Hi, a lot of our catalogue customers are small labs that test and refurbish phones. They're tired of moving phones between test nests by hand, and they want one machine that can take on heavier jobs later. I'd like a six-axis robot arm with an air-driven phone gripper, about 300 a year. It should carry 5 kg including the gripper, centred 50 mm ahead of the tool face, and reach 822 mm from the base axis to the wrist centre. It should return to a spot within 0.1 mm, turn at least 150° each way, and swing half a turn in 1.2 s with the full load stretched out. The phone is 124 x 59 x 8 mm and 112 g. Don't touch its screen, and don't drop it or let the arm sag when someone hits stop or the power fails.

Benches are crowded. Keep the base within 220 x 300 mm without plugs, the arm within 220 mm wide anywhere, and the whole thing under 40 kg so two people can lift it. No cables hanging outside between base and forearm. IP40 is enough. It bolts to our cell table with four M10 on a 160 mm square, and the tool face is ISO 9409-1-31.5-4-M5. Our cabinet gives 200 V motor power, 24 V and 5 V. Air is 5 bar, 7 at most.

We want to sell it for about $19,000, so parts and assembly should stay near $9,500. We're a small machine builder: no more than $10,000 of tooling for any one piece, and two fitters with hand tools put it together. Customers should be able to change wearing drive parts on site, without taking the arm off its table.

The designer's answer:

**What 5 kg at full stretch asks for**

The load sits 365 + 360 + 66 + 50 = 841 mm from the shoulder, so it pulls with 5 x 9.81 x 0.841 = 41 N m there. At the elbow (476 mm) it is 23 N m, and at the wrist (116 mm) 5.7 N m. An error of 0.1 mm at 841 mm is only 0.4 arc-minutes.

**Decisions**

1. **Strain wave reducers on all six axes.** A planetary gearhead with 3 arc-minutes of play would let the load wander 0.7 mm. Each axis gives the lesser of what its motor delivers and its reducer bears:

| Axis | Load's weight, N m | Rated / peak, N m | Speed, °/s |
|---|---|---|---|
| J1 base | – | 87.5 / 178 | 295 |
| J2 shoulder | 41 | 113 / 178 | 270 |
| J3 elbow | 23 | 43.7 / 74 | 295 |
| J4 forearm roll | 5.7, wrist bent | 17.2 / 34 | 410 |
| J5 wrist | 5.7 | 7.7 / 16 | 410 |
| J6 flange | – | 4.8 / 12 | 660 |

   J2 keeps 72 N m for the arm itself; 20 kg centred 0.35 m out would take 69.

2. **Motors beside their joints, on belts.** In line, the 128 mm J2 motor, its 46 mm reducer and two 10 mm cheeks make 194 mm. That leaves 26 of the allowed 220, and the harness needs 27 just to turn inside the joint. On J1 and J4 a motor in line would block the harness, and on J3 and J5 a belt sets the motor 141 and 112.5 mm nearer the shoulder. So J1 to J5 have toothed belts, and only J6 is direct. Reducers and motors are made to order, because stock units are too long and wide for these links.

3. **Forks at shoulder, elbow and wrist.** The reducer sits on the right and a ball bearing on a hollow trunnion on the left. A one-sided elbow saves a cheek and a bearing. But when J1 accelerates at 1100°/s² (19.2 rad/s²), the load alone pushes sideways with 5 x 19.2 x 0.94 = 90 N, or 43 N m at the elbow. That is nearly half of that reducer bearing's 90 N m before the forearm's own mass counts. J1, J4 and J6 do stand on their crossed roller bearings alone, rated 258, 90 and 20 N m.

4. **Sand-cast links.** The eight hollow links are A356 in temper T6. Die-casting dies would break the tooling limit, and milling hollow links from solid wastes metal and machine hours that the price can't carry. Iron would weigh 2.7 times as much. The shoulder and elbow forks each close with a separate 6061 cheek on the right, so that the next link goes in sideways with its reducer fitted.

5. **Harness through the joints.** Fifteen lines rise through a sleeve of 24 mm bore in J1. Twelve go on into the shoulder and nine into the elbow, through the trunnions, and seven pass J4 in a tube of 15 mm bore. The cables have loose, fine-stranded cores, which bear twisting. J1 has a slack turn in the pedestal, and J4 a coil of two and a half turns in the neck. Lined saddles and tie bars hold the lines ahead of their plugs.

6. **Stops that fit the travel.** J2, J3 and J5 have steel pins with rubber sleeves, running in curved grooves. A fixed pin would serve J1 at 150° each way. At 170°, with a degree of overrun at each end, only 18° is left for pin and wall together, so the turret drags a slider to two buffers instead. That lets stations stand further round the back. Every motor has a spring-applied brake.

7. **Phone held by its ends.** Stepped pads bear on the back with narrow shelves, and rubber-faced lips 6.5 mm high grip the ends, so they stop 1.5 mm short of the screen's face. The gripper gives 42 N. Even if that is shared between the pads, friction of 0.5 holds 21 N, against 3.3 N for the phone at 3 g. Without current, the valve's spring feeds the closing side. If the air fails, a spring in the gripper still presses with 10 N and so holds 5 N; without it the phone would fall. To leave room for the spring, the gripper's body is 62 mm long.

8. **Closed against fingers and dust.** Foam gaskets squeezed from 1 to 0.7 mm lie under the six side covers, and an oiled felt ring closes the base joint. Each pair of covers is one shape used on both sides, so three moulds make six.

**Making the pieces**

- Pedestal, turret, hub, upper arm, elbow housing, neck, wrist fork, wrist body: sand cast with 1° of draft, then milled and painted. Thick places need risers or chills.
- Cheeks, arm flange, valve block, gripper mount, finger pads: milled 6061.
- Collar, forearm flange, hollow pulleys, tool stem: turned 6061. Trunnions: turned C45.
- Stop pins: 42CrMo4, milled for J2 and J3, turned for J5.
- Motor plates, bottom plate, panel, hatch, tie bars, slider, fingers: laser-cut steel. The fingers are bent once.
- Covers and caps: ABS from open-and-shut moulds, with 3° of draft on their skirts and no side cores.
- J1 sleeve and tube mouths: turned acetal. J4 tube: turned stainless.
- Gaskets, felt and flat rubber: cut by laser. Clamp bar: sawn key steel. Buffers on the stop pins: cut from rubber tube. Three circuit boards: FR4.
- Bought: reducers, motors, belts, six flanged pulleys, three bearings, gripper, valve, fittings, sockets, plugs, screws. J1 and J2 take the same type of reducer, J4 and J5 the same type of motor.

**Putting it together**

1. Screw the collar to the pedestal and lay in the J1 stop. Fit the J1 reducer under the turret, lower both, and screw up the output from below. Add the J1 motor with its belt already hung on it.
2. Hang the hub on its trunnion and close the fork with the cheek that carries the J2 motor.
3. Add the arm flange and upper arm. The upper arm's four screws lie in side pockets and need an offset head on the torque wrench.
4. Build the elbow with both reducers and the J4 motor, hang it, and close that fork.
5. Fit the forearm flange and tube. Build wrist and neck on the bench, with the harness tied into the neck, then bolt them on.
6. Pull the harness through to the pedestal and clamp it, tighten the belts, plug the lines into the boards on the bottom plate, and close it.
7. Fit covers, stem and gripper, then zero the axes.

**Check against the brief**

The model doesn't yet have two changes called for below: the energy store that holds the arm in a power failure until the brakes grip, and the pedestal's larger rear opening.

- 5 kg: rated torque exceeds the load's weight at J2, J3, J4 and J5. With 20 kg centred 0.35 m out, J2 carries 110 of its rated 113 N m. That is too close to rest on an estimate: the arm's mass and centre have to be worked out from the model before release, then tested. If they come out higher, J2 needs a larger reducer.
- Reach: met, 97 + 365 + 360 = 822 mm.
- 0.1 mm: to be tested.
- 150° each way: met, 170°.
- Half turn in 1.2 s: to be tested. The controller slows J1 to 240°/s at full stretch, which gives 180/240 + 240/1100 = 0.97 s. With the 20 kg arm assumed above, that ramp takes at least (5 x 0.94² + 20 x 0.45²) x 19.2 = 163 of J1's 178 N m. The J1 and J4 bearings then see an estimated 237 of 258 and 75 of 90 N m. These margins are thin, but 1.2 s would allow about half that ramp: 240/0.45 = 533°/s².
- Phone and screen: met; only back and ends are touched.
- Stop or power failure: missed for a power failure. With 41 + 69 = 110 N m on J2 the arm drops if the drives let go before the brakes grip. On a stop, a timed safety relay therefore lets the drives slow the arm to rest and hold it, closes the brakes after 0.8 s and takes torque off the drives at 1 s. J2 on its way down at 270°/s, or 4.71 rad/s, needs at least (5 x 0.841² + 20 x 0.35²) x 4.71 / (178 - 110) = 0.41 s to stop. The brakes' holding torque, and the sag as they take over, are to be tested. When the power fails the drives let go at once, so the cabinet needs an energy store that feeds them and the encoders until the brakes grip. Its size, and its wiring to the drives, have to be worked out before release. If the air itself fails, the gripper's spring alone has to keep 3.3 / 0.5 = 6.6 N on the phone. It is specified for 10 N, which is to be checked.
- Base: met, 192 x 261 mm over the air fittings, where 220 x 300 is allowed. Width: met, 192 mm at the foot and 190 over the shoulder covers, against 220.
- Under 40 kg: estimated 34.6 kg with the gripper, to be weighed.
- Cables inside from base to forearm: met. Two air tubes loop round the wrist beyond that, and they limit J6 to about half a turn each way with this gripper.
- IP40: to be tested.
- Table and tool face: met, with four 12 mm holes for M10 on a 160 mm square, and four M5 on a 31.5 mm circle round a 20 mm recess, with a 5 mm pin hole.
- 200 V, 24 V and 5 V: met; they feed the motors, the brakes and valve, and the encoders. Air at 7 bar: fittings are rated 10 bar; valve and gripper are to be confirmed.
- Wearing parts on site: missed for J1. Its belt is tightened from outside but changed from below, with the arm off its table. Before its pattern is made, the pedestal needs a larger opening at the rear, with the connector panel as its door, that gives reach to the J1 motor, pulleys, reducer screws and harness plugs; at the side, the foot and its bolts would bar the motor's way out. The opening's size, the room for a hand at the reducer screws, and the stiffness it costs the casting, have to be worked out. The J1 and J4 belts also come off only over the unplugged harness. For J4 a change on site isn't shown: seven lines run through its belt and end in the pedestal, so it has to be worked out whether they can be freed at the wrist or need that opening too. The J2, J3 and J5 belts are reached under the right-hand covers.
- Hand assembly: open until the buyer says whether a hand-operated bench press counts as a hand tool. Pins and bearing rings need one, and the eight screws of upper arm and neck need the offset head.
- Price and tooling: not costed. Sand casting, shared covers, shared drives and moulds without side cores serve them. Made-to-order reducers and motors are the main risk. Quotes for 300 a year have to show parts and assembly near $9,500, and no piece's tooling above $10,000, before release.
- Other trade-offs: after an overrun above teaching speed, stop pin and buffer are renewed. J4 and J6 have software limits only.

design.py (build123d, millimetres) builds the pieces and their assembly, and ends with product, the parts list, where each made piece names the folder of its shop programs. Its other words: bodies: what moves as one, the first standing still; joins: how the copies of a body hold; joints: a tree, each at 0 in the pose drawn; stops: copies that meet at the end of a range; couples: gears, screws, belts and cables; followers: pushed along until they touch; cables: drawn only; order: each copy with the way it comes from, and how far; show: about six seconds of the product at work; stands: false if it is held, hung or bolted down; mounted: what a wall, door or bench holds; pushed: stays until it is moved on; part_of: the larger machine; yearly: how many are made in a year; spec: the ratings, loads, sizes and flows of such a product; drives: what moves each axis; tools: tool points with their payload; unit: two parts of one bought reducer or screw. Part 1 of 5:

FILE: design.py
"""Six-axis articulated arm, 5 kg, 822 mm reach, with a pneumatic phone gripper."""

import math
from bisect import bisect
from dataclasses import dataclass, replace
from functools import cache
from itertools import accumulate

from build123d import *


# ---------------------------------------------------------------- skeleton
SHOULDER_X, SHOULDER_Z = 97, 348  # J2, from the J1 axis and the floor
UPPER_ARM, FOREARM, FLANGE_X = 365, 360, 66  # J2 to J3, J3 to J5, J5 to the tool flange
POSE = {"J1": 90, "J2": 41, "J3": 98.5, "J4": 0, "J5": 40.5, "J6": 0}  # zero: facing front, arm straight up
RANGE = {"J1": (-170, 170), "J2": (-70, 135), "J3": (-119, 140), "J4": (-190, 190), "J5": (-120, 120), "J6": (-360, 360)}
# The turret's top ends J2's way back, and the upper arm's belly ends J3's way down. J1, J2, J3 and J5 have hard stops; J4 and J6 turn more than once round and have none.
OVERTRAVEL, STOP_ROOM = 1, 4  # degrees from a software limit to its buffer, and to where the buffer is squeezed flat; the links pass each other that far

# Each link has x along it and y across it. Belts run on the right (-y), the harness on the left.
BASE = Rot(0, 0, -90)
TURRET = BASE * Rot(0, 0, POSE["J1"])
ARM = TURRET * Pos(SHOULDER_X, 0, SHOULDER_Z) * Rot(0, POSE["J2"] - 90, 0)
ELBOW = ARM * Pos(UPPER_ARM, 0, 0) * Rot(0, POSE["J3"], 0)
FORE = ELBOW * Rot(POSE["J4"], 0, 0)
WRIST = FORE * Pos(FOREARM, 0, 0) * Rot(0, POSE["J5"], 0)
TOOL = WRIST * Rot(POSE["J6"], 0, 0)

# ---------------------------------------------------------------- shop sizes
DRAFT = 1  # castings
MOULD_DRAFT, SHELL = 3, 2.5  # covers and caps: draft and wall
LEAD_IN = 0.5  # chamfer of seats and spigots
FIT = 0.04  # taken off a spigot's diameter
SEAT_PRESS = 0.02  # a ball bearing's turning ring, in its N7 seat
GLUE, FLOAT = 0.05, 0.5  # play of a bonded seat; a bearing's still ring is bonded where it comes to lie, so far from its shoulder
PITCH = {3: 0.5, 4: 0.7, 5: 0.8, 6: 1.0, 10: 1.5}
CLEARANCE = {3: 3.4, 4: 4.5, 5: 5.5, 6: 6.6, 10: 12}
COUNTERBORE = {3: 6, 4: 8, 5: 9.5, 6: 11}
CAP_HEAD = {3: (5.5, 2.5), 4: (7, 3), 5: (8.5, 4), 6: (10, 5), 10: (16, 8)}  # ISO 4762: head, key
SINK = 2.24  # ISO 10642: head over thread
# Washers: outside, bore, thickness
WASHER_M4, WASHER_M5 = (9, 4.3, 0.8), (10, 5.3, 1)  # ISO 7089, 300 HV, under the screws that carry the links
WASHER_M3 = (7, 3.2, 0.5)  # ISO 7089, 300 HV, across the slots of the J4 and J5 motor plates
SLOT_WASHER, SPRING_WASHER = (12, 5.3, 2), (7.6, 4.1, 0.9)  # hardened, across a belt's slots; DIN 127 B, pressed flat, on the earth screws


def polar(r, angle):
    return r * math.cos(math.radians(angle)), r * math.sin(math.radians(angle))


def ring(d, count, start=0):
    return [polar(d / 2, start + 360 * k / count) for k in range(count)]


def corners(u, v, at=(0, 0)):
    return [(at[0] + a * u, at[1] + b * v) for a, b in ((1, 1), (-1, 1), (-1, -1), (1, -1))]


def xyz(vector):
    return [round(c, 4) for c in vector]


def up(z, x=0, y=0):
    return Plane((x, y, z), (1, 0, 0), (0, 0, 1))


def down(z, x=0, y=0):
    return Plane((x, y, z), (1, 0, 0), (0, 0, -1))


def front(x, y=0, z=0):
    return Plane((x, y, z), (0, 1, 0), (1, 0, 0))


def back(x, y=0, z=0):
    return Plane((x, y, z), (0, -1, 0), (-1, 0, 0))


def side(y, x=0, z=0, slope=0):
    """A face that looks away from the link's middle, on the right for a negative y."""
    return Plane((x, y, z), (polar(1, slope)[0], 0, polar(1, slope)[1]), (0, math.copysign(1, y), 0))


def flipped(face):
    return Plane(face.origin, face.x_dir, -face.z_dir)


# ---------------------------------------------------------------- machined features
@dataclass
class Holes:
    """Equal holes, from a face down. Threads are drilled three pitches deeper than they are tapped."""

    face: Plane
    at: list
    d: float
    depth: float
    kind: str = "drilled"  # or "tapped", "reamed"
    head: tuple = ()  # counterbore: diameter, depth
    sink: float = 0  # countersink diameter
    clear: float = 0  # how far above the face the counterbore cuts
    point: float = 140  # of the drill

    @property
    def drill(self):
        return {"tapped": self.d - PITCH.get(self.d, 0), "reamed": round(self.d - 0.2, 1)}.get(self.kind, self.d)

    @property
    def drill_depth(self):
        return self.depth + {"tapped": 3 * PITCH.get(self.d, 0), "reamed": 1}.get(self.kind, 0)

    def heads(self, rise=0):
        """Where screw heads bear: in the counterbores, or so far above the face."""
        return [self.face.location * Pos(u, v, rise - (self.head[1] if self.head else 0)) for u, v in self.at]

    def threads(self):
        mouths = [self.face.from_local_coords(p) for p in self.at]
        return [{"male": False, "d": self.d, "pitch": PITCH[self.d], "from": xyz(p), "to": xyz(p - self.face.z_dir * self.depth)} for p in mouths]

    def cutter(self):
        r, tip = self.d / 2, self.drill / 2
        mouth = [(self.head[0] / 2, self.clear), (self.head[0] / 2, -self.head[1]), (r, -self.head[1])] if self.head else [(r, self.clear)]
        if self.sink:
            mouth = [(self.sink / 2, 0), (r, r - self.sink / 2)]
        floor = [(r, -self.depth), (tip, -self.depth - 0.1)] if tip < r else []
        return turned([(0, self.clear), *mouth, *floor, (tip, -self.drill_depth), (0, -self.drill_depth - tip / math.tan(math.radians(self.point / 2)))])


def tapped(face, at, m, depth):
    return Holes(face, at, m, depth, "tapped")


def reamed(face, at, d, depth):
    return Holes(face, at, d, depth, "reamed")


def bolted(face, at, m, depth, sunk=0):
    return Holes(face, at, CLEARANCE[m], depth, head=(COUNTERBORE[m], sunk) if sunk else ())


def countersunk(face, at, m, depth):
    return Holes(face, at, CLEARANCE[m], depth, sink=SINK * m)


@dataclass
class Seat:
    """A stepped bore with a lead-in at each step: (diameter, depth from the face). fits: the diameters that are fine bored."""

    face: Plane
    steps: list
    fits: tuple = ()

    def cutter(self):
        outline, top = [(0, 0)], 0
        for d, depth in self.steps:
            outline += [(d / 2 + LEAD_IN, -top), (d / 2, -top - LEAD_IN), (d / 2, -depth)]
            top = depth
        return turned([*outline, (0, -top)])


@dataclass
class Pocket:
    """A recess or window, with round corners."""

    face: Plane
    length: float
    width: float
    corner: float
    depth: float
    clear: float = 0  # how far above the face it cuts

    def outline(self):
        with BuildSketch() as sketch:
            if 2 * self.corner < self.width:
                RectangleRounded(self.length, self.width, self.corner)
            else:
                SlotOverall(self.length, self.width)
        return sketch.face()

    def cutter(self):
        return Solid.extrude(Pos(0, 0, self.clear) * self.outline(), (0, 0, -self.depth - self.clear))


@dataclass
class Groove:
    """The curved groove that a stop pin runs in."""

    face: Plane
    radius: float
    start: float
    end: float
    width: float
    depth: float

    def cutter(self):
        with BuildSketch() as sketch:
            SlotArc(Edge.make_circle(self.radius, start_angle=self.start, end_angle=self.end), self.width)
        return Solid.extrude(sketch.face(), (0, 0, -self.depth))


def turned(outline):
    """The solid of a closed (radius, z) outline."""
    return Solid.revolve(Face(Wire.make_polygon([(r, 0, z) for r, z in outline])), 360, Axis.Z)


def machine(*features):
    """Cuts holes, seats, pockets and grooves into the part that is being built."""
    for feature in features:
        with Locations(*[feature.face.location * Pos(*p) for p in getattr(feature, "at", [(0, 0)])]):
            add(feature.cutter(), mode=Mode.SUBTRACT)


def rod(face, d, length):
    return Solid.make_cylinder(d / 2, length, face)


def slab(face, length, width, corner, height):
    return face.location * Pocket(face, length, width, corner, 0, height).cutter()


# ---------------------------------------------------------------- bought drive units
# Reducers and motors are robot types, made to the arm maker's drawing, since stock units are wider and longer than the links.
# J1 to J4 have cup gear sets, J5 and J6 flat ones, with the catalogue ratings of each. The motors have their frame's pilot and bolt circle, but tapped flanges and short shafts.
@dataclass(frozen=True)
class Reducer:
    """Strain wave unit with crossed roller output bearing. Its output face is z = 0; depths go down from there."""

    size: int
    ratio: int
    flange: tuple  # diameter, from depth, to depth
    body: tuple  # the same; this diameter is the pilot
    flange_bolts: tuple  # circle, count, thread, first angle
    output: tuple  # diameter, thickness
    output_bolts: tuple
    shaft: tuple  # input: diameter, bore, z of its two ends
    input_bolts: tuple = ()
    torque: tuple = ()  # largest average and repeated peak, N m
    grams: tuple = ()  # housing, output, input
    tilt: int = 0  # the moment that its bearing must bear, N m
    efficiency: float = 0.7
    cup: float = 0  # diameter of the flexspline's room, where the bearing is a size larger than the gear set

    @property
    def length(self):
        return max(self.flange[2], self.body[2])

    def flange_points(self):
        return ring(*self.flange_bolts[:2], self.flange_bolts[3])

    def output_points(self):
        return ring(*self.output_bolts[:2], self.output_bolts[3])


UNIT_25 = Reducer(25, 80, (102, 7, 19), (85, 19, 46), (94, 12, 4, 15), (80, 14), (68, 8, 5, 22.5), (42, 29, -45, 11), (35.5, 4), (113, 178), (860, 400, 430), 258)
UNIT_20 = Reducer(20, 80, (86, 7, 17), (70, 17, 35), (78, 8, 4, 22.5), (62, 11), (50, 8, 4, 22.5), (32, 19, -34, 11), (25.5, 4), (47, 74), (500, 190, 210), 90)
# The forearm hangs on J4's bearing alone, so that unit has the bearing of size 20
UNIT_17 = Reducer(17, 50, (90, 2, 27), (60, 27, 35), (78, 6, 4, 30), (UNIT_20.output[0], 14), (44, 6, 4, 0), (32, 19, -40, -1), (25.5, 4), (26, 34), (890, 185, 215), UNIT_20.tilt, cup=50)
UNIT_14 = Reducer(14, 80, (54, 15, 25), (42, 4, 15), (48.5, 6, 3, 30), (36, 8), (19, 6, 3, 0), (11, 0, -26, -3), (), (7.7, 16), (170, 65, 30), 20)
UNIT_14_FLAT = Reducer(14, 50, (55, 4, 26), (36, 26, 29), (47.5, 8, 3, 22.5), (40, 11), (31.5, 4, 5, 45), (16, 8, -28, -5), (), (4.8, 12), (260, 95, 35), 20)
ISO_RECESS, ISO_PIN = (20, 4), 5  # with the output of the flat unit: tool flange ISO 9409-1-31.5-4-M5


@dataclass(frozen=True)
class Frame:
    """Servo motor flange and shaft. The flange face is z = 0 and the shaft points up."""

    square: float
    across: float  # over the corners
    pilot: float
    bolts: tuple  # circle, thread
    shaft: tuple  # diameter, length
    key: tuple  # width, length
    belt_at: float  # middle of key and pulley
    brake: float  # lengths
    encoder: float

    def points(self):
        return ring(self.bolts[0], 4, 45)


@dataclass(frozen=True)
class Motor:
    watts: int
    frame: Frame
    length: float
    grams: int
    outlet: str = "side"  # where its socket is, or "tail"; "round": at its side, for a round plug

    @property
    def torque(self):
        """Rated, in N m at 3000 rpm."""
        return self.watts / (100 * math.pi)


FRAME_60 = Frame(60, 78, 50, (70, 5), (14, 26), (5, 10), 20, 30, 22)
FRAME_40 = Frame(40, 52, 30, (46, 3), (8, 17), (3, 8), 12, 24, 18)
SERVO_600, SERVO_400, SERVO_200 = Motor(600, FRAME_60, 128, 2100), Motor(400, FRAME_60, 118, 1700), Motor(200, FRAME_60, 100, 1300, "tail")
SERVO_100, SERVO_50 = Motor(100, FRAME_40, 89, 650), Motor(50, FRAME_40, 80, 520, "round")
OVERLOAD, BELT_EFFICIENCY = 3, 0.97  # a motor's peak over its rating
HTD = {5: (0.57, 3.2, 2.2, 1.2), 3: (0.38, 1.9, 1.25, 0.8)}  # by pitch: pitch line offset, groove diameter and depth, back
TOOTH_TIP = {5: 0.6, 3: 0.35}  # radius of a pulley's tips, by pitch


@dataclass(frozen=True)
class Belt:
    """HTD belt about its driven pulley, with the motor's pulley along +x."""

    pitch: int
    width: int
    teeth: int
    driven: int
    driver: int

    @property
    def radii(self):
        return [n * self.pitch / math.tau for n in (self.driven, self.driver)]

    @property
    def centres(self):
        (r1, r2), c = self.radii, self.teeth * self.pitch / 3
        for _ in range(20):
            a = math.asin((r1 - r2) / c)
            c = (self.teeth * self.pitch - r1 * (math.pi + 2 * a) - r2 * (math.pi - 2 * a)) / (2 * math.cos(a))
        return c

    def point(self, s, out=0):
        """The point s along the pitch line, clockwise from the top of the driven pulley."""
        (r1, r2), c = self.radii, self.centres
        a = math.asin((r1 - r2) / c)
        run, wrap = c * math.cos(a), r2 * (math.pi - 2 * a)
        if s < run:
            return (r1 + out) * math.sin(a) + s * math.cos(a), (r1 + out) * math.cos(a) - s * math.sin(a)
        if s < run + wrap:
            t = math.pi / 2 - a - (s - run) / r2
            return c + (r2 + out) * math.cos(t), (r2 + out) * math.sin(t)
        if s < 2 * run + wrap:
            s -= run + wrap
            return c + (r2 + out) * math.sin(a) - s * math.cos(a), -(r2 + out) * math.cos(a) - s * math.sin(a)
        t = a - math.pi / 2 - (s - 2 * run - wrap) / r1
        return (r1 + out) * math.cos(t), (r1 + out) * math.sin(t)

    def in_mesh(self):
        """For each pulley, the direction of a tooth that lies in it."""
        teeth = [Vector(self.point((k + 0.5) * self.pitch)) for k in range(self.teeth)]
        return min(teeth, key=lambda p: p.X), max(teeth, key=lambda p: p.X) - Vector(self.centres, 0)


J1_BELT, J2_BELT = Belt(5, 9, 72, 35, 28), Belt(5, 9, 80, 35, 28)
J3_BELT, J4_BELT, J5_BELT = Belt(3, 9, 130, 40, 32), Belt(3, 6, 64, 40, 25), Belt(3, 6, 100, 25, 25)
PULLEY_LENGTH, PULLEY_FACE, PULLEY_PILOT, PULLEY_RECESS = 14, 10, 2, 4  # hollow pulleys
PULLEY_STOCK = 1.5  # on the tips, so that the gaps are drilled in full metal
# Belts are tightened to 70 N a strand on J1 and J2, 45 N on J3, and 30 N on J4 and J5, so that the slack strand stays taut at peak torque.
TENSION = 1.5  # a motor shifts so far each way in its slots
BEARING_6808, BEARING_6805 = (40, 52, 7), (25, 37, 7)
PILOT, OUTPUT_SUNK = 2, 3  # depth of the recess that centres a reducer's output, and of its screws' counterbores
# A stop's pin wears a thin rubber buffer and runs against the metal end of a groove. It bears its drive's peak torque and the arm's weight:
# at J2 5.8 kN, or 60 MPa in the cheek, 80 in the groove and 270 of bending in its nose. After an overrun at more than teaching speed, pin and buffer are renewed.
STOP_PIN, STOP_FLANGE, STOP_BOLTS = (14, 19), (38, 16, 3), [(-13, 0), (13, 0)]  # of J2 and J3
STOP_RADIUS, STOP_PLAY, STOP_DEPTH = 42, 1, 8.5  # its groove
STOP_BUFFER, J5_BUFFER, BUFFER_SPARE = (14, 2, 8), (7, 1, 4.5), 0.5  # rubber tube: outside, wall, length; the pin's nose is so much longer
DOWEL, DOWEL_HOLE = (5, 12), 6.2  # shut in between two blind holes
DOWEL_TRAVEL = 0.5  # the second dowel of a pair has so much room each way along its slot
CHEEK, GAP = 10, 1.5  # cheek thickness, air between a cheek and the link in it
GASKET, GASKET_SHEET, PAD_WALL = 0.7, 1, 1.2  # foam as fitted and as cut; a cover stands on a pad round each screw, which sets the squeeze
ZERO_PIN = 4  # put through two holes while an axis is zeroed
TIE_BAR, TIE_BAR_BOLTS = (50, 10, 3), [(0, 0), (0, 11)]  # its tongue reaches over an opening: length from the first screw, width, thickness
TIE_NOTCHES, TIE_NOTCH = (27, 45), (4, 1)  # along the tongue; length and depth


# ---------------------------------------------------------------- covers
@dataclass(frozen=True)
class Cover:
    height: float
    skirt: float  # below the bevel
    bevel: float  # its width
    screw: int
    seat: float  # height that the screws bear on
    screws: tuple  # x, y, and the direction in which each one's notch opens
    pads: float = 0  # their height


def lobe_screws(x, r, *angles):
    return tuple((x + polar(r, a)[0], polar(r, a)[1], a) for a in angles)


SHOULDER_SLOPE = 37
SHOULDER_LOBES = (57, 53, J2_BELT.centres, 150)  # radius at the motor and at the joint, their distance, radius of the waist
ELBOW_LOBES = (52, 51, J3_BELT.centres, 300)
WRIST_OUTLINE = [(-165, 14, 20), (-146, 38, 30), (-78, 42, 120), (-34, 33.5, 90), (34.5, 35, 33)]  # half of it: x, y, corner radius
WRIST_CROWN = [(-167, 8), (-135, 17.5), (-56, 17.5), (-46, 14.5), (40, 14.5)]  # x, height
SHOULDER_COVER = Cover(19.5, 12, 6, 4, 9, lobe_screws(0, 48, -93, 0, 93) + lobe_screws(-J2_BELT.centres, 52, 87, 180, 273), GASKET)
ELBOW_COVER = Cover(22.5, 9, 15, 4, 9, lobe_screws(0, 46.5, -87, 0, 87) + lobe_screws(-J3_BELT.centres, 47, 94, 180, 266), GASKET)
WRIST_COVER = Cover(17.5, 10, 5, 3, 5, lobe_screws(0, 30.5, -105, 0, 105) + ((-97, 37, 90), (-161, 0, 180), (-97, -37, 270)), GASKET)
TURRET_CAP_SIZE, TURRET_CAP_Z = (114, 108, 9), 258  # width, height, corner; its middle
ELBOW_CAP_SIZE, ELBOW_CAP_Z = (90, 98, 12), -25
WRIST_CAP_SIZE = (62, 54, 10)


def cap_screws(u, v):
    return tuple((x, y, 0 if x > 0 else 180) for x, y in corners(u, v))


TURRET_CAP = Cover(12, 7, 4, 4, 4, cap_screws(51, 43))
ELBOW_CAP = Cover(21, 12, 8, 4, 5, cap_screws(40, 32))
WRIST_CAP = Cover(22, 17, 3, 3, 10, cap_screws(27, 13))


def slot(face, width, depth):
    """For a screw or pilot that shifts along x to tighten a belt."""
    return Pocket(face, width + 2 * TENSION, width, width / 2, depth)


def rim_hole(face, radius, angle):
    """For the zeroing jig, in a round edge about a face's origin."""
    return Holes(Plane(face.location * Rot(0, 0, angle) * front(radius).location), [(0, 0)], 3, 4, point=118)


def cover_threads(face, cover, depth):
    return tapped(face, [s[:2] for s in cover.screws], cover.screw, depth)


# ---------------------------------------------------------------- pedestal and J1
FOOT, FOOT_HEIGHT, FOOT_CORNER, FOOT_BOLTS = 192, 22, 14, 160
PEDESTAL_D, PEDESTAL_TOP, PEDESTAL_WALL, DECK = 170, 178, 8, 14
BOX_BACK, BOX_WIDTH, BOX_TOP, BOX_ROUND, BOX_EDGE = -156, 135, 164, 32, 13
BOX_BLEND, FOOT_BLEND = 8, 6  # where they meet the column
BOX_CEILING = 154
COLLAR_D, COLLAR_TOP, COLLAR_SPIGOT, COLLAR_CUP, COLLAR_BOLTS = 140, 198, 110, 104, 120
SEAL_BORE, SEAL_HEIGHT, SEAL_FELT = 132, 4, 5  # felt ring: as fitted and as cut
J1_FACE = 163  # output face of the reducer
J1_WEB = J1_FACE + PILOT - CHEEK
# J1 turns too far for a fixed stop of any strength, so the turret drags a steel slider along to its buffers. Peak torque presses on it with 62 MPa
J1_STOP_RADIUS, J1_SLIDER, J1_STOP_PLAY, J1_STOP_RISE = 58.5, (9, 15), 0.6, 6  # slider: width, height; depth of the turret's groove
J1_SLIDER_ARC, J1_BUFFER_ARC, J1_DRAG = 10, 8, 22  # degrees from its middle to the centre of each end; the slider's travel each way
J1_BUFFER_WIDTH, J1_BUFFER_HEIGHT = J1_SLIDER[0] + J1_STOP_PLAY - 0.2, 8
J1_BUFFER_AT = J1_SLIDER_ARC + J1_DRAG + math.degrees((J1_SLIDER[0] + J1_BUFFER_WIDTH) / 2 / J1_STOP_RADIUS) + J1_BUFFER_ARC
COLLAR_BOLT_ANGLES = (22.5, 63, 104, 157.5)  # each way from the front, clear of the buffers
J1_BELT_Z = J1_FACE - UNIT_25.shaft[3] + PULLEY_PILOT - PULLEY_LENGTH + PULLEY_FACE / 2
J1_MOTOR = up(J1_BELT_Z - FRAME_60.belt_at, -J1_BELT.centres)
J1_PLATE, J1_POST, J1_POST_FLATS = (68, 108, 5), 25, 10  # motor plate and its standoffs
J1_POSTS = corners(18, 46, (5, 0))  # from the motor's axis
FLOOR_PLATE, FLOOR_RECESS = (180, 126, -151, 3), 4.5  # diameter, tail width, tail end, thickness; the recess keeps the tips of its screws off the table
FLOOR_SCREWS = [polar(82.5, a) for a in (-110, -40, 40, 110)] + [(-144.5, 56.5), (-144.5, -56.5)]
FLOOR_SADDLE = (47, -19)  # where the harness is clamped
PANEL_FACE, PANEL = back(-152, 0, 64), (106, 100, 2)
PANEL_FITTINGS, PANEL_SOCKETS = [(39, -29 + 19 * k) for k in range(4)], [(-32.5, -18), (-35, 20)]
BULKHEAD_D, SOCKET_D, SOCKET_COUPLING = 10, (25, 20), (27, 23)  # threads in the panel; those that the plugs screw onto
PANEL_EARTH, PEDESTAL_EARTH = (0, -28), (0, -64)
HATCH_FACE, HATCH = side(64.5, -110, 74), (62, 62, 3)
HOLDER = (42, 18, 15)  # for a 1/2 AA cell
# Every line of the harness ends on the bottom plate: in a plug of its own on one of two boards, or in the earth bar.
BACKUP_BOARD, BACKUP_BOARD_AT, BACKUP_BOARD_HOLES = (68, 44), (-14, -22), [(-29, 0), (29.5, -17.5), (29.5, 17.5)]
BACKUP_PLUGS = {"socket": (-7, 0), "tool": (9, 0), "cell": (29, -7)}
ENCODER_PLUGS = dict(zip(POSE, [(x, y) for x in (-25, -11, 3) for y in (12, -12)]))
POWER_BOARD, POWER_BOARD_AT, POWER_BOARD_HOLES = (76, 58), (-3, 33), corners(33.5, 24.5)
POWER_PLUGS = {"phases": (-6, 0), "brakes": (22, 0), "earth": (-31, 0)}
MOTOR_PLUGS = dict(zip(POSE, [(x, y) for x in (-22, -6, 10) for y in (-17, 17)]))
EARTH_BAR_AT, EARTH_BAR_BOLTS = (-59, 0), [(0, -25), (0, 25)]
BOARD, BOARD_SPACER, BOARD_POST = 1.6, 3, 7

FOOT_HOLES = bolted(down(0), corners(FOOT_BOLTS / 2, FOOT_BOLTS / 2), 10, FOOT_HEIGHT + 1)
FOOT_SPOTS = Holes(up(FOOT_HEIGHT), FOOT_HOLES.at, CLEARANCE[10], 3, head=(21, 1.5), clear=8)
FOOT_DOWELS = reamed(down(0), [(60, -FOOT_BOLTS / 2), (-60, FOOT_BOLTS / 2)], 6, 10)  # for two pins in the table
PEDESTAL_SEAT = Seat(up(PEDESTAL_TOP), [(COLLAR_SPIGOT, DECK + 1)])
PEDESTAL_THREADS = tapped(up(PEDESTAL_TOP), [polar(COLLAR_BOLTS / 2, way * a) for a in COLLAR_BOLT_ANGLES for way in (1, -1)], 5, DECK + 2)
PEDESTAL_DOWEL = reamed(up(PEDESTAL_TOP), [(COLLAR_BOLTS / 2, 0)], DOWEL[0], DOWEL_HOLE)
POST_FACE, POST_SUNK = up(BOX_TOP, J1_MOTOR.origin.X), 5  # the J1 belt is tightened from outside, in these slots
POST_RECESSES = [replace(slot(up(BOX_TOP, J1_MOTOR.origin.X + x, y), SLOT_WASHER[0] + 0.5, POST_SUNK), clear=BOX_BLEND) for x, y in J1_POSTS]
POST_SLOTS = [slot(recess.face.offset(-POST_SUNK), CLEARANCE[5], BOX_TOP - BOX_CEILING - POST_SUNK) for recess in POST_RECESSES]
POST_SPOTS = Holes(down(BOX_CEILING, J1_MOTOR.origin.X), J1_POSTS, 5, 2, head=(15, 1), clear=12)
EARTH_THREAD = tapped(up(PEDESTAL_TOP), [PEDESTAL_EARTH], 4, DECK + 2)
EARTH_SPOT = Holes(down(PEDESTAL_TOP - DECK, *PEDESTAL_EARTH), [(0, 0)], EARTH_THREAD.drill, 3, head=(14, 2), clear=2)
FLOOR_THREADS = tapped(down(FLOOR_RECESS), FLOOR_SCREWS, 4, 9)
PANEL_RECESS = Pocket(PANEL_FACE, PANEL[0] + 2, PANEL[1] + 2, 7, 0, clear=5)
PANEL_WINDOW = Pocket(PANEL_FACE, 96, 76, 8, 12)
PANEL_THREADS = tapped(PANEL_FACE, corners(30, 44), 4, 10)
HATCH_RECESS = Pocket(HATCH_FACE, HATCH[0] + 1, HATCH[1] + 1, 4.5, 0, clear=4)
HATCH_WINDOW = Pocket(HATCH_FACE, 44, 44, 6.5, 10)
HATCH_THREADS = tapped(HATCH_FACE, corners(26, 26), 3, 11.5)
PEDESTAL_JIG = Holes(side(83, 0, 161), [(0, 0), (16, 0)], 3, 5.5, point=118)
PEDESTAL_FLAT = Pocket(side(-80.5, 0, 153), 44, 14, 3.5, 0, clear=3)
PEDESTAL_FLAT_HOLES = Holes(PEDESTAL_FLAT.face, [(-16, 0), (0, 0), (16, 0)], 3, 3.5)
COLLAR_HOLES = bolted(up(COLLAR_TOP), PEDESTAL_THREADS.at, 5, COLLAR_TOP - PEDESTAL_TOP + 1, 14)
COLLAR_DOWEL = replace(PEDESTAL_DOWEL, face=down(PEDESTAL_TOP))
COLLAR_GROOVE = Groove(up(COLLAR_TOP), J1_STOP_RADIUS, 180 - J1_BUFFER_AT - J1_BUFFER_ARC, 180 + J1_BUFFER_AT + J1_BUFFER_ARC, J1_SLIDER[0] + J1_STOP_PLAY, STOP_DEPTH)
COLLAR_JIG = rim_hole(up(187), COLLAR_D / 2, -9)
COLLAR_OUTPUT = bolted(down(J1_WEB), UNIT_25.output_points(), 5, CHEEK, OUTPUT_SUNK)
J1_SLEEVE = (27, 24, UNIT_25.length + 23, 60, 3)  # outside, bore, length, flange and its thickness
J1_SLEEVE_BOLTS = ring(52, 3)

# ---------------------------------------------------------------- turret, hub and J2
TURRET_HALF, TURRET_BACK, TURRET_FRONT, TURRET_BOTTOM, TURRET_FOOT = 60, -70, 80, COLLAR_TOP + 1, 5
TURRET_PROFILE = [(-76, 195, 0), (84, 195, 0), (84, 252, 0), (66, 293, 8), (30, 311, 40), (-24, 327, 70), (-76, 314, 0)]  # x, z, radius
TURRET_ROOM = [(-58, 211, 5), (67, 211, 5), (67, 258, 10), (60, 288, 8), (28, 305.5, 34), (-24, 320, 60), (-58, 311, 5)]
TURRET_EDGE, TURRET_CORNER = 5, 9
TURRET_WALL, TURRET_DRIVE_WALL = 9, 12  # on the left, and on the right, where the cheek is screwed on
J1_SEAT_Z = J1_FACE + UNIT_25.flange[2]
J2_MOTOR_X, J2_MOTOR_Z = SHOULDER_X - polar(J2_BELT.centres, SHOULDER_SLOPE)[0], SHOULDER_Z - polar(J2_BELT.centres, SHOULDER_SLOPE)[1]
SHOULDER_RIM = 2.5  # the cheeks stand so far outside the cover
BELT_WALL = (10, 9)  # round the J2 belt, under its cover: height, and how far it reaches in
SHOULDER_RIGHT, SHOULDER_LEFT = (side(s * (TURRET_HALF + CHEEK), SHOULDER_X, SHOULDER_Z, SHOULDER_SLOPE) for s in (-1, 1))
MOTOR_WINDOW = (65, 65, 10)
TRUNNION = (64, 4, 44, 33, 53)  # flange, its thickness, neck, bore, bolt circle
CLAMP_SPAN = 30  # harness saddle
HUB_D, HUB_HALF, HUB_FACE = 111, TURRET_HALF - GAP, 55
ROOT_OUTLINE, ROOT_BOLTS = (2 * HUB_HALF, 105, 32), corners(40, 38)
J2_FACE = TURRET_HALF + PILOT


def left_cheek(face, clamp_at, cover):
    """What is machined in the cheek that carries a trunnion."""
    stop = Plane(face.location * Pos(-STOP_RADIUS, 0) * Rot(0, 0, 90))
    return {"trunnion seat": Seat(face, [(TRUNNION[0] + 0.5, TRUNNION[1]), (TRUNNION[2], CHEEK + 0.5)], (TRUNNION[2],)),
            "trunnion threads": tapped(face.offset(-TRUNNION[1]), ring(TRUNNION[4], 4, 45), 4, 8),
            "stop recess": Pocket(stop, STOP_FLANGE[0] + 0.5, STOP_FLANGE[1] + 0.5, STOP_FLANGE[1], STOP_FLANGE[2]),
            "stop seat": Seat(stop.offset(-STOP_FLANGE[2]), [(STOP_PIN[0], CHEEK - STOP_FLANGE[2] + 0.5)], STOP_PIN[:1]),
            "stop threads": tapped(stop.offset(-STOP_FLANGE[2]), STOP_BOLTS, 4, CHEEK - STOP_FLANGE[2] + 1.5),
            "saddle threads": tapped(face, [(clamp_at, -CLAMP_SPAN / 2), (clamp_at, CLAMP_SPAN / 2)], 3, CHEEK + 1),
            "cover threads": cover_threads(face, cover, CHEEK + 1.5)}


def stop_groove(face, pin_angle, joint, radius=STOP_RADIUS, buffer=STOP_BUFFER, depth=STOP_DEPTH):
    """In the left face of a link, for the pin in the cheek beside it."""
    beyond = OVERTRAVEL - math.degrees(STOP_PLAY / 2 / radius)
    return Groove(face, radius, -pin_angle - RANGE[joint][1] - beyond, -pin_angle - RANGE[joint][0] + beyond, buffer[0] + STOP_PLAY, depth)


def stop_nose(buffer):
    """Diameter and length of the end of a pin that a buffer is bonded on."""
    return buffer[0] - 2 * buffer[1] - GLUE, buffer[2] + BUFFER_SPARE


TURRET_SEAT = Seat(down(J1_SEAT_Z), [(UNIT_25.body[0], 30)], (UNIT_25.body[0],))
TURRET_THREADS = tapped(down(J1_SEAT_Z), UNIT_25.flange_points(), 4, 9)
TURRET_GROOVE = Groove(down(TURRET_BOTTOM), J1_STOP_RADIUS, *(180 + end + way * (OVERTRAVEL + J1_SLIDER_ARC - J1_DRAG) for end, way in zip(RANGE["J1"], (-1, 1))), COLLAR_GROOVE.width, J1_STOP_RISE)
TURRET_SIDE = side(-TURRET_HALF, J2_MOTOR_X, J2_MOTOR_Z)
TURRET_CHEEK_THREADS = tapped(TURRET_SIDE, corners(43, 13) + [(-13, -43), (13, -43)], 6, TURRET_DRIVE_WALL + 2)
TURRET_DOWELS = reamed(TURRET_SIDE, [(-43, 0), (43, 0)], DOWEL[0], DOWEL_HOLE)
TURRET_LEFT = left_cheek(SHOULDER_LEFT, -56, SHOULDER_COVER)
J2_ZERO = 20  # where the zeroing pin enters the hub, with the arm upright
TURRET_ZERO = reamed(SHOULDER_LEFT, [polar(STOP_RADIUS, J2_ZERO + SHOULDER_SLOPE - 90)], ZERO_PIN, CHEEK + 1)
TURRET_CAP_THREADS = cover_threads(back(TURRET_BACK, 0, TURRET_CAP_Z), TURRET_CAP, 7)
TURRET_BAR_THREADS = tapped(Plane((TURRET_BACK, 7, 213), (0, 0, 1), (-1, 0, 0)), TIE_BAR_BOLTS, 3, 6.5)
TURRET_EARTH_THREAD = tapped(Plane((TURRET_BACK, 3, 303), (0, 0, -1), (-1, 0, 0)), [(0, 0)], 4, 14)
TURRET_JIG = Holes(front(TURRET_FRONT + 0.5, 0, 217), corners(7, 5), 3, 5, point=118)
HUB_SEAT = Seat(side(-HUB_HALF), [(UNIT_25.flange[0] + 1, HUB_HALF - J2_FACE + UNIT_25.flange[2]), (UNIT_25.body[0], 29)], (UNIT_25.body[0],))
HUB_THREADS = tapped(HUB_SEAT.face.offset(-HUB_SEAT.steps[0][1]), UNIT_25.flange_points(), 4, 9.5)
HUB_BEARING = Seat(side(HUB_HALF), [(BEARING_6808[1] - SEAT_PRESS, BEARING_6808[2]), (BEARING_6808[1] - 3.5, 14)], (BEARING_6808[1] - SEAT_PRESS,))
HUB_GROOVE = stop_groove(side(HUB_HALF), SHOULDER_SLOPE + 90, "J2")
HUB_ZERO = reamed(side(HUB_HALF), [polar(STOP_RADIUS, J2_ZERO)], ZERO_PIN, 6)

# ---------------------------------------------------------------- arm flange, between hub and upper arm
ARM_ROOT = 73  # x of its front
ROOT_SPIGOTS, ROOT_SPIGOT_LENGTH, ROOT_BORE = (70, 84), 4, 60  # into the hub and into the upper arm
HUB_BOLTS, ROOT_DOWEL, ROOT_DOWEL_Y = corners(24, 42), (6, 30), 50  # one dowel clocks all three
HUB_FLANGE_SEAT = Seat(front(HUB_FACE), [(ROOT_SPIGOTS[0], ROOT_SPIGOT_LENGTH + 6)], ROOT_SPIGOTS[:1])
HUB_FLANGE_THREADS = tapped(front(HUB_FACE), HUB_BOLTS, 6, 14)
HUB_DOWEL = reamed(front(HUB_FACE), [(ROOT_DOWEL_Y, 0)], ROOT_DOWEL[0], DOWEL_HOLE)
ROOT_SEAT = Seat(front(ARM_ROOT + ROOT_SPIGOT_LENGTH), [(ROOT_BORE, ARM_ROOT - HUB_FACE + 2 * ROOT_SPIGOT_LENGTH + 0.5)])
ROOT_HOLES = bolted(front(ARM_ROOT), HUB_BOLTS, 6, ARM_ROOT - HUB_FACE + 1, 10)
ROOT_THREADS = tapped(front(ARM_ROOT), ROOT_BOLTS, 5, 13.5)
ROOT_PIN = reamed(front(ARM_ROOT), HUB_DOWEL.at, ROOT_DOWEL[0], ARM_ROOT - HUB_FACE + 1)

# ---------------------------------------------------------------- upper arm and J3
WAIST = [(ARM_ROOT, ROOT_OUTLINE[1] / 2, HUB_HALF, HUB_HALF, 3.8), (81, 50.5, 56.5, 56.5, 3.3), (93, 44, 48, 48, 2.5), (106, 40, 41, 41, 2.1), (119, 38.5, 39.5, 39.5, 2),
         (133, 39, 43, 43, 2.3), (149, 41, 55, 55, 3.4), (164, 43, 65, 65, 6.5)]  # x, half height, width to the right and left, fullness
WAIST_ROOM = [(53, 39.5, 39.5, 39.5, 2), (83, 39.5, 39.5, 39.5, 2), (94, 37.5, 37.5, 37.5, 2), (106, 34.5, 34.5, 34.5, 2), (119, 34, 34, 34, 2),
              (134, 34, 35, 36, 2.1), (150, 35, 39, 45, 2.8), (166, 35.5, 40, 54, 3.6), (186, 35.5, 40, 54, 4)]
FORK_HALF, FORK_ROOT, FORK_ROOT_HALF, FORK_CROTCH, ELBOW_RIM = 56, WAIST[-1][0], 43, 100, 1
ARM_WALL, SCOOP_WALL = 6, 4.5
ELBOW_SADDLE = -90  # from the elbow
ARM_SCOOP = [(46.5, 70), (46.5, 96), (38.5, 109), (34, 124), (35.5, 134), (49, 158)]  # under the arm, for the folded forearm: radius, distance from the elbow
J3_MOTOR_X, J3_FACE = UPPER_ARM - J3_BELT.centres, FORK_HALF + PILOT
ELBOW_RIGHT, ELBOW_LEFT = (side(s * (FORK_HALF + CHEEK), UPPER_ARM) for s in (-1, 1))
POCKET_FLANGE = 7  # under the screws that sit in pockets


def screw_pockets(x, way, y, z, washer):
    """Four notches, milled from the sides, whose wall at x is the seat of a screw's washer at (y, z)."""
    r = washer[0] / 2
    return [Pocket(side(a * (y - r - 0.25), x + way * 14, b * (z - r - 2.7 + 16)), 28, 32, 3, 0, clear=26) for a, b in corners(1, 1)]


ARM_SEAT = Seat(back(ARM_ROOT), [(ROOT_SPIGOTS[1], ROOT_SPIGOT_LENGTH + 6)], ROOT_SPIGOTS[1:])
ARM_HOLES = bolted(back(ARM_ROOT), ROOT_BOLTS, 5, POCKET_FLANGE + 1)
ARM_ROOT_DOWEL = reamed(back(ARM_ROOT), [(-ROOT_DOWEL_Y, 0)], ROOT_DOWEL[0], DOWEL_HOLE)
ARM_POCKETS = screw_pockets(ARM_ROOT + POCKET_FLANGE, 1, *ROOT_BOLTS[0], WASHER_M5)
ARM_CHEEK_THREADS = tapped(side(-FORK_HALF), [(171, z) for z in (-36, -24, 24, 36)] + [(261, -36), (261, 36)], 5, 10.5)
ARM_DOWELS = reamed(side(-FORK_HALF, J3_MOTOR_X), [(0, -39), (0, 39)], DOWEL[0], DOWEL_HOLE)
ARM_LEFT = left_cheek(ELBOW_LEFT, ELBOW_SADDLE, ELBOW_COVER)
ARM_EARTH_THREAD = tapped(ELBOW_LEFT, [(-38, 30)], 4, CHEEK + 1.5)


def hole_and_slot(dowels):
    """A cheek's first dowel locates it. The second only clocks it, in a slot that points at the first."""
    face, width = flipped(dowels.face), dowels.d + FIT
    first, second = (face.from_local_coords(p) for p in dowels.at)
    return [replace(dowels, face=face, at=dowels.at[:1]), Pocket(Plane(second, second - first, face.z_dir), width + 2 * DOWEL_TRAVEL, width, width / 2, dowels.depth)]


def drive_cheek(face, unit, belt, cover, threads, dowels, sunk, wall=0):
    """What is machined in a right cheek: holes and slots from outside; seat, dowel hole and dowel slot from inside."""
    m = unit.output_bolts[2]
    outside = [bolted(face, unit.output_points(), m, CHEEK, OUTPUT_SUNK),
               replace(bolted(threads.face.offset(CHEEK), threads.at, threads.d, CHEEK + 1, sunk), clear=wall),
               cover_threads(face.offset(wall), cover, CHEEK + 1.5)]
    motor = Plane(face.from_local_coords((-belt.centres, 0)), (1, 0, 0), face.z_dir)
    slots = [slot(Plane(motor.from_local_coords(p), face.x_dir, face.z_dir), d, CHEEK) for p, d in [((0, 0), FRAME_60.pilot + 0.2), *((p, CLEARANCE[5]) for p in FRAME_60.points())]]
    seat = Seat(flipped(face.offset(-CHEEK)), [(unit.output[0], PILOT), (unit.shaft[0] + 3, CHEEK + 0.5)], (unit.output[0],))
    return outside, slots, [seat, *hole_and_slot(dowels)]


SHOULDER_CHEEK = drive_cheek(SHOULDER_RIGHT, UNIT_25, J2_BELT, SHOULDER_COVER, TURRET_CHEEK_THREADS, TURRET_DOWELS, 6, BELT_WALL[0])
ELBOW_CHEEK = drive_cheek(ELBOW_RIGHT, UNIT_20, J3_BELT, ELBOW_COVER, ARM_CHEEK_THREADS, ARM_DOWELS, 5.5)
ELBOW_CHEEK_JIG = rim_hole(ELBOW_RIGHT.offset(-CHEEK / 2), ELBOW_LOBES[1] + ELBOW_RIM, -101)

# ---------------------------------------------------------------- elbow housing and J4
ELBOW_HALF, ELBOW_BACK, ELBOW_FRONT, ELBOW_EDGE = FORK_HALF - GAP, -52, 52, 4
ELBOW_PROFILE = [(-55, -77, 0), (56, -77, 24), (56, 53.5, 0), (-55, 53.5, 36)]
ELBOW_ROOM, ELBOW_ROOM_HALF, ELBOW_BOSS = [(-43, -70, 5), (42, -70, 14), (42, 46, 5), (-43, 46, 26)], 42, (96, -33)
ELBOW_OPENING = (60, 91, 8)  # under the cap
J4_FACE = ELBOW_FRONT + UNIT_17.flange[2]
J4_BELT_X = J4_FACE + UNIT_17.shaft[2] + PULLEY_PILOT - PULLEY_LENGTH + PULLEY_FACE / 2
J4_MOTOR = front(J4_BELT_X - FRAME_40.belt_at, 0, -J4_BELT.centres)
SMALL_PLATE, J4_POST, J4_POSTS = 4, 20, [(22, 13), (22, -13), (-18, 16)]  # motor plate thickness; standoffs, clear of the J3 reducer
ELBOW_SEAT = Seat(side(-ELBOW_HALF), [(UNIT_20.flange[0] + 1, ELBOW_HALF - J3_FACE + UNIT_20.flange[2]), (UNIT_20.body[0], 22.5)], (UNIT_20.body[0],))
ELBOW_THREADS = tapped(ELBOW_SEAT.face.offset(-ELBOW_SEAT.steps[0][1]), UNIT_20.flange_points(), 4, 10.5)
ELBOW_BEARING = replace(HUB_BEARING, face=side(ELBOW_HALF))
ELBOW_GROOVE = stop_groove(side(ELBOW_HALF), 180, "J3")
ELBOW_ROLL_SEAT = Seat(front(ELBOW_FRONT), [(UNIT_17.body[0], 15)], (UNIT_17.body[0],))
ELBOW_ROLL_THREADS = tapped(front(ELBOW_FRONT), UNIT_17.flange_points(), 4, 11.5)
ELBOW_CAP_THREADS = cover_threads(back(ELBOW_BACK, 0, ELBOW_CAP_Z), ELBOW_CAP, 6)
ELBOW_BAR_THREADS = tapped(back(ELBOW_BACK, 36, -16), TIE_BAR_BOLTS, 3, 10)
ELBOW_JIG = Holes(side(-ELBOW_HALF), [(36, 43), (44, 36)], 3, 5)

# ---------------------------------------------------------------- forearm and J5
DISC_D, DISC_FRONT, DISC_SPIGOT, NECK_BOLTS = 90, 90, 56, corners(26, 26)
J4_SLEEVE = (18, 1.5, 84)  # stainless tube, turned to size: outside, wall, length
MOUTH = (24, 14, 9, 4)  # an acetal bell mouth snaps over each of its ends: outside, bore, length on the tube, radius of the bell
MOUTH_FINGERS, MOUTH_WALL, MOUTH_SLIT, MOUTH_PLAY = 6, 1.5, 3, 0.05  # its skirt is slit into spring fingers
MOUTH_BEAD, MOUTH_FLANK, SLEEVE_GROOVE = 0.35, 30, (2, 0.4)  # how far their bead catches, and its lead-in both ways; width and depth of its groove
SLEEVE_GROOVES = (MOUTH[2] - SLEEVE_GROOVE[0], J4_SLEEVE[2] - MOUTH[2])
J4_SLEEVE_X = DISC_FRONT + PILOT + MOUTH[2]
COIL = (18, 12, 2.5)  # of the harness in the neck, which winds up and down as J4 turns: radius, pitch, turns
NECK_END, NECK_WAIST, NECK_FLARE = 192, (128, 32), 66  # x of its end; x and radius of the waist; radius that the cone would reach
NECK_END_BOLTS, NECK_DOWELS = corners(46, 29), [(-46, 13), (46, -13)]
NECK_ROOM = [(70, 23, 23, 23, 2), (100, 23, 23, 23, 2), (128, 26, 26, 26, 2), (150, 27.5, 33, 33, 2.3), (175, 28, 39, 39, 2.8), (212, 28, 39, 39, 2.8)]
WRIST_FORK_HALF, WRIST_GAP, WRIST_ROOT_HALF, WRIST_RIM = 53, 33, 37, 1
WRIST_ARCH = [(-46, -106), (-20, -80), (20, -80), (46, -106)]  # z, and x of the arch's apex from the wrist's centre
WRIST_ROOM = (200, 273, -36, 45, -32, 29)  # x, y, z: from and to
WRIST_RIGHT, WRIST_LEFT = (side(s * WRIST_FORK_HALF, FOREARM) for s in (-1, 1))
J5_FACE, J5_BELT_Y = 28.5, 59
J5_MOTOR = side(FRAME_40.belt_at - J5_BELT_Y, FOREARM - J5_BELT.centres)
J5_PLATE, J5_PLATE_BOLTS = (70, 44), corners(29, 14)

# A screw in the end of the J5 reducer's input draws the pulley against the shaft's shoulder; the stub ends short of the washer.
J5_STUB, J5_KEY, PULLEY_WASHER, J5_PULLEY_RECESS = 6.7, 6, (12, 3.2, 1), 2  # lengths; outside, bore, thickness; depth
J5_STUB_THREAD, J5_KEY_Z = tapped(down(UNIT_14.shaft[2] - J5_STUB), [(0, 0)], 3, 8), UNIT_14.shaft[2] - J5_STUB / 2
WRIST_TRUNNION = (47, 3, 28.5, 19, 38)
VALVE_BLOCK, VALVE_BLOCK_FACE = (42, 50, 17), up(37.5, 220)
VALVE, VALVE_X = (12, 40, 17), -9  # the valve hangs under the block
VALVE_BOARD, VALVE_BOARD_HOLES, CHANNEL = (44, 28), [(-18, 9), (18, -9)], 13
VALVE_BOARD_FACE = side(WRIST_FORK_HALF - CHANNEL, 306)
VALVE_PLUGS = {"controller": (-17, -6), "valve": (-8, 9)}
# The J5 stop bears 890 N of peak torque and payload: 90 MPa at the mouth of its seat, 240 of bending in its nose. The trunnion's flange keeps it in.
J5_STOP_PIN, J5_STOP_PRESS, J5_STOP_RADIUS = (10, WRIST_FORK_HALF - CHANNEL - WRIST_GAP), 0.03, 24.5
WRIST_PLUG, WRIST_PLUG_FACE = (26, 11, 9), side(WRIST_FORK_HALF, 285, -27)  # the J6 motor is plugged in here, under the cover

DISC_HOLES = bolted(front(DISC_FRONT + PILOT), UNIT_17.output_points(), 4, 14, 7)
DISC_THREADS = tapped(front(DISC_FRONT), NECK_BOLTS, 5, 14)
DISC_DOWEL = reamed(front(DISC_FRONT), [(36, 0)], 4, 5)
DISC_JIG = rim_hole(front(85), DISC_D / 2, 157)
NECK_SEAT = Seat(back(DISC_FRONT), [(DISC_SPIGOT, PILOT + 1)], (DISC_SPIGOT,))
NECK_HOLES = bolted(back(DISC_FRONT), NECK_BOLTS, 5, POCKET_FLANGE + 1)
NECK_ROOT_PIN = reamed(back(DISC_FRONT), [(-y, z) for y, z in DISC_DOWEL.at], 4, 6)
NECK_END_HOLES = bolted(front(NECK_END), NECK_END_BOLTS, 4, POCKET_FLANGE + 1)
NECK_PIN = reamed(front(NECK_END), NECK_DOWELS[:1], 4, 6)
# The fork's first dowel locates it. The second only clocks it, in a slot that points at the first
NECK_SLOT_WIDTH = NECK_PIN.d + FIT
NECK_SLOT_FACE = Plane((NECK_END, *NECK_DOWELS[1]), (0, *NECK_DOWELS[1]), (1, 0, 0))
NECK_SLOT = Pocket(NECK_SLOT_FACE, NECK_SLOT_WIDTH + 2 * DOWEL_TRAVEL, NECK_SLOT_WIDTH, NECK_SLOT_WIDTH / 2, NECK_PIN.depth)
NECK_BAR_RECESS = Pocket(front(NECK_END, 8.5 - TIE_NOTCHES[1], TIE_BAR_BOLTS[1][1] / 2 - COIL[0]), 28, 22, 3.5, 5.2)
NECK_BAR_THREADS = tapped(front(NECK_END - NECK_BAR_RECESS.depth, -TIE_NOTCHES[1], -COIL[0]), TIE_BAR_BOLTS, 3, 6)
NECK_POCKETS = screw_pockets(DISC_FRONT + POCKET_FLANGE, 1, *NECK_BOLTS[0], WASHER_M5) + screw_pockets(NECK_END - POCKET_FLANGE, -1, *NECK_END_BOLTS[0], WASHER_M4)
FORK_THREADS = tapped(back(NECK_END), NECK_END_BOLTS, 4, 10)
FORK_PINS = reamed(back(NECK_END), [(-y, z) for y, z in NECK_DOWELS], 4, 5)
FORK_SEAT = Seat(WRIST_RIGHT, [(UNIT_14.flange[0] + 0.5, WRIST_FORK_HALF - J5_FACE - UNIT_14.flange[1]), (UNIT_14.body[0], 20.5)], (UNIT_14.body[0],))
FORK_SEAT_THREADS = tapped(WRIST_RIGHT.offset(-FORK_SEAT.steps[0][1]), UNIT_14.flange_points(), 3, 7)
FORK_MOTOR_POCKET = Pocket(J5_MOTOR, J5_PLATE[0] + 5, J5_PLATE[1] + 2, 6.5, 0, clear=12)
FORK_MOTOR_THREADS = tapped(J5_MOTOR, J5_PLATE_BOLTS, 3, 7)
FORK_CHANNEL = Pocket(side(WRIST_FORK_HALF, 305), 84, 36, 6.5, CHANNEL)
FORK_TRUNNION_SEAT = Seat(WRIST_LEFT, [(WRIST_TRUNNION[0] + 0.5, CHANNEL), (WRIST_TRUNNION[2], 20.5)], (WRIST_TRUNNION[2],))
FORK_TRUNNION_THREADS = tapped(WRIST_LEFT.offset(-CHANNEL), ring(WRIST_TRUNNION[4], 4, 45), 3, 8)
FORK_STOP = reamed(FORK_TRUNNION_THREADS.face, [(-J5_STOP_RADIUS, 0)], J5_STOP_PIN[0], J5_STOP_PIN[1] + 1)
FORK_PLUG_THREAD = tapped(WRIST_PLUG_FACE, [(0, 0)], 3, 7)
FORK_BOARD_THREADS = tapped(VALVE_BOARD_FACE, VALVE_BOARD_HOLES, 3, 9)
FORK_COVER_THREADS = [cover_threads(face, WRIST_COVER, 6) for face in (WRIST_RIGHT, WRIST_LEFT)]
FORK_PAD = Pocket(VALVE_BLOCK_FACE, VALVE_BLOCK[0] + 1, VALVE_BLOCK[1] + 1, 5.5, 0, clear=8)
FORK_VALVE_WINDOW = Pocket(up(VALVE_BLOCK_FACE.origin.Z, VALVE_BLOCK_FACE.origin.X + VALVE_X), VALVE[0] + 4, VALVE[1] + 4, 4.5, 10)
FORK_PAD_THREADS = tapped(VALVE_BLOCK_FACE, [(8, -19), (8, 19)], 4, 10)
FORK_JIG = [Holes(side(s * WRIST_FORK_HALF), [(197, -s * 21), (202, -s * 26)], 2.5, 3) for s in (-1, 1)]
BLOCK_HOLES = bolted(up(VALVE_BLOCK[2]), FORK_PAD_THREADS.at, 4, VALVE_BLOCK[2] + 1, 8)
BLOCK_PORTS = tapped(front(VALVE_BLOCK[0] / 2, 0, 10), [(-7, 0), (7, 0)], 5, 6)
BLOCK_PASSAGES = Holes(BLOCK_PORTS.face, BLOCK_PORTS.at, 3, VALVE_BLOCK[0] / 2 - VALVE_X + 2)
BLOCK_RISERS = Holes(down(0, VALVE_X), [(0, -7), (0, 7)], 2.5, 10)
BLOCK_THREADS = tapped(down(0, VALVE_X), [(0, -15), (0, 15)], 3, 7)

# ---------------------------------------------------------------- wrist body, J6 and tool
BODY_HALF, BODY_HEIGHT, BODY_BARREL, BODY_EDGE, BODY_BACK = WRIST_GAP - GAP, 57, 64, 9, -36
BODY_FRONT = FLANGE_X - UNIT_14_FLAT.flange[2]
BODY_ROOM, J6_MOTOR = (44, 44, 8), front(29)
J6_SHAFT_END, J6_WEB = J6_MOTOR.origin.X + FRAME_40.shaft[1] - FLANGE_X, 3  # from the tool's face; the web in the reducer's input that lies on it
J6_SHAFT_THREAD = tapped(up(FRAME_40.shaft[1]), [(0, 0)], 3, 6.5)
BODY_SEAT = Seat(side(-BODY_HALF), [(UNIT_14.output[0], BODY_HALF - J5_FACE)], (UNIT_14.output[0],))
BODY_OUTPUT = replace(bolted(flipped(side(-BODY_ROOM[0] / 2)), UNIT_14.output_points(), 3, 9, 3), clear=1)
J5_DOWEL, J5_DOWELS = (3, 8), ring(28, 2, 90)  # the screws' circle is too small to hold by friction
J5_DOWEL_PRESS, J5_DOWEL_SLIP = 0.02, 0.02  # they are pressed half way into the wrist body, and slide into the reducer's output, so that no press loads its bearing
BODY_DOWELS = reamed(side(-J5_FACE), J5_DOWELS, J5_DOWEL[0] - J5_DOWEL_PRESS, J5_FACE - BODY_ROOM[0] / 2 + 1)
BODY_GROOVE = stop_groove(side(BODY_HALF), 180, "J5", J5_STOP_RADIUS, J5_BUFFER, 4)
BODY_JIG = Holes(up(BODY_HEIGHT / 2 + 0.5), [(28, 0)], 3, 4, point=118)
BODY_BEARING = Seat(side(BODY_HALF), [(BEARING_6805[1] - SEAT_PRESS, BEARING_6805[2]), (BEARING_6805[1] - 3.5, 10.5)], (BEARING_6805[1] - SEAT_PRESS,))
BODY_NOSE = Seat(front(BODY_FRONT), [(UNIT_14_FLAT.body[0], 3.5), (FRAME_40.pilot, 11.5)], (UNIT_14_FLAT.body[0], FRAME_40.pilot))
BODY_THREADS = tapped(front(BODY_FRONT), UNIT_14_FLAT.flange_points(), 3, 7)
BODY_MOTOR_HOLES = bolted(front(BODY_FRONT), FRAME_40.points(), 3, 12, 4)
BODY_MOTOR_SEAT = Pocket(flipped(J6_MOTOR), FRAME_40.square + 2, FRAME_40.square + 2, 8.2, 0, clear=3)
BODY_CAP_THREADS = cover_threads(back(BODY_BACK), WRIST_CAP, 7)
STEM = (4, 16, 115, 12)  # flange thickness, rod, x of its shoulder, end diameter
MOUNT, MOUNT_CORNER = (42, 28, 8), 4
STEM_PILOT = 2  # the stem reaches so far into the gripper
# Two screws draw a bar onto a flat across the stem, and so press the stem into the mount's bore with 4.4 kN. With the bar off, the gripper pulls off by hand.
CLAMP_BAR, CLAMP_FLAT, CLAMP_GAP, CLAMP_BOLTS = (7, 24), 4.5, 0.5, [(0, -9), (0, 9)]  # square, length; the flat, from the axis; air under the bar's ends
GRIPPER_X = STEM[2] + MOUNT[2]
GRIPPER, GRIPPER_RAIL, GRIPPER_BOLTS = (42, 28, 62), (50, 16, 6), [(-16, 0), (16, 0)]  # its length has room for a closing spring
GRIPPER_PORTS = [(10, 8), (23, -3)]  # along it and across it, on its right side
JAW, JAW_Y = (8, 10, 14), 13  # across, high, long; its outer face
JAW_STROKE, JAW_SPARE = 4, 1  # it opens so far; the phone stops it so far short of shut
JAW_X = GRIPPER_X + GRIPPER[2] + GRIPPER_RAIL[2]
FINGER_SHEET, FINGER_BEND, FINGER_X, FINGER_WIDTH, FINGER_HEAD = 2.5, 2.5, 210, 18, (36, 12)  # FINGER_X: the face that the pad lies on
PHONE, PHONE_X = (124, 59, 8, 9), 215  # length, width, thickness, corner
PAD, FACING = (36, 13, 6, 6.5), 1  # width, depth, lip thickness and height; its rubber
PAD_GRIP = PHONE[0] / 2 + FACING
PAD_BOLTS = [(PAD_GRIP + PAD[2] / 2, z) for z in (-11, 11)]
JAW_BOLTS = [(JAW_X + 4.5, 0), (JAW_X + 10.5, 0)]
FINGER_HOLES = bolted(flipped(side(JAW_Y)), JAW_BOLTS, 3, FINGER_SHEET + 1)
STEM_HOLES = bolted(front(FLANGE_X + STEM[0]), UNIT_14_FLAT.output_points(), 5, STEM[0] + 1)
STEM_PIN = reamed(front(FLANGE_X + STEM[0]), [(0, UNIT_14_FLAT.output_bolts[0] / 2)], ISO_PIN - 0.02, STEM[0] + 1)  # the pin is pressed into the stem
MOUNT_SEAT = Seat(back(STEM[2]), [(STEM[3], MOUNT[2] + 0.5)], (STEM[3],))
MOUNT_HOLES = bolted(back(STEM[2]), GRIPPER_BOLTS, 4, MOUNT[2] + 1, 2)
CLAMP_FACE = up(CLAMP_FLAT, STEM[2] + MOUNT[2] / 2)
STEM_FLAT = Pocket(CLAMP_FACE, CLAMP_BAR[0] + 0.2, 2 * STEM[3], 3.1, 0, clear=STEM[3] / 2 - CLAMP_FLAT)
MOUNT_NOTCH = Pocket(CLAMP_FACE.offset(-CLAMP_GAP), 2 * MOUNT[2], CLAMP_BAR[1] + 1, 3.5, 0, clear=MOUNT[1] / 2 - CLAMP_FLAT + CLAMP_GAP)
MOUNT_THREADS = tapped(MOUNT_NOTCH.face, CLAMP_BOLTS, 3, 10)
CLAMP_HOLES = bolted(up(CLAMP_BAR[0]), CLAMP_BOLTS, 3, CLAMP_BAR[0] + 1)
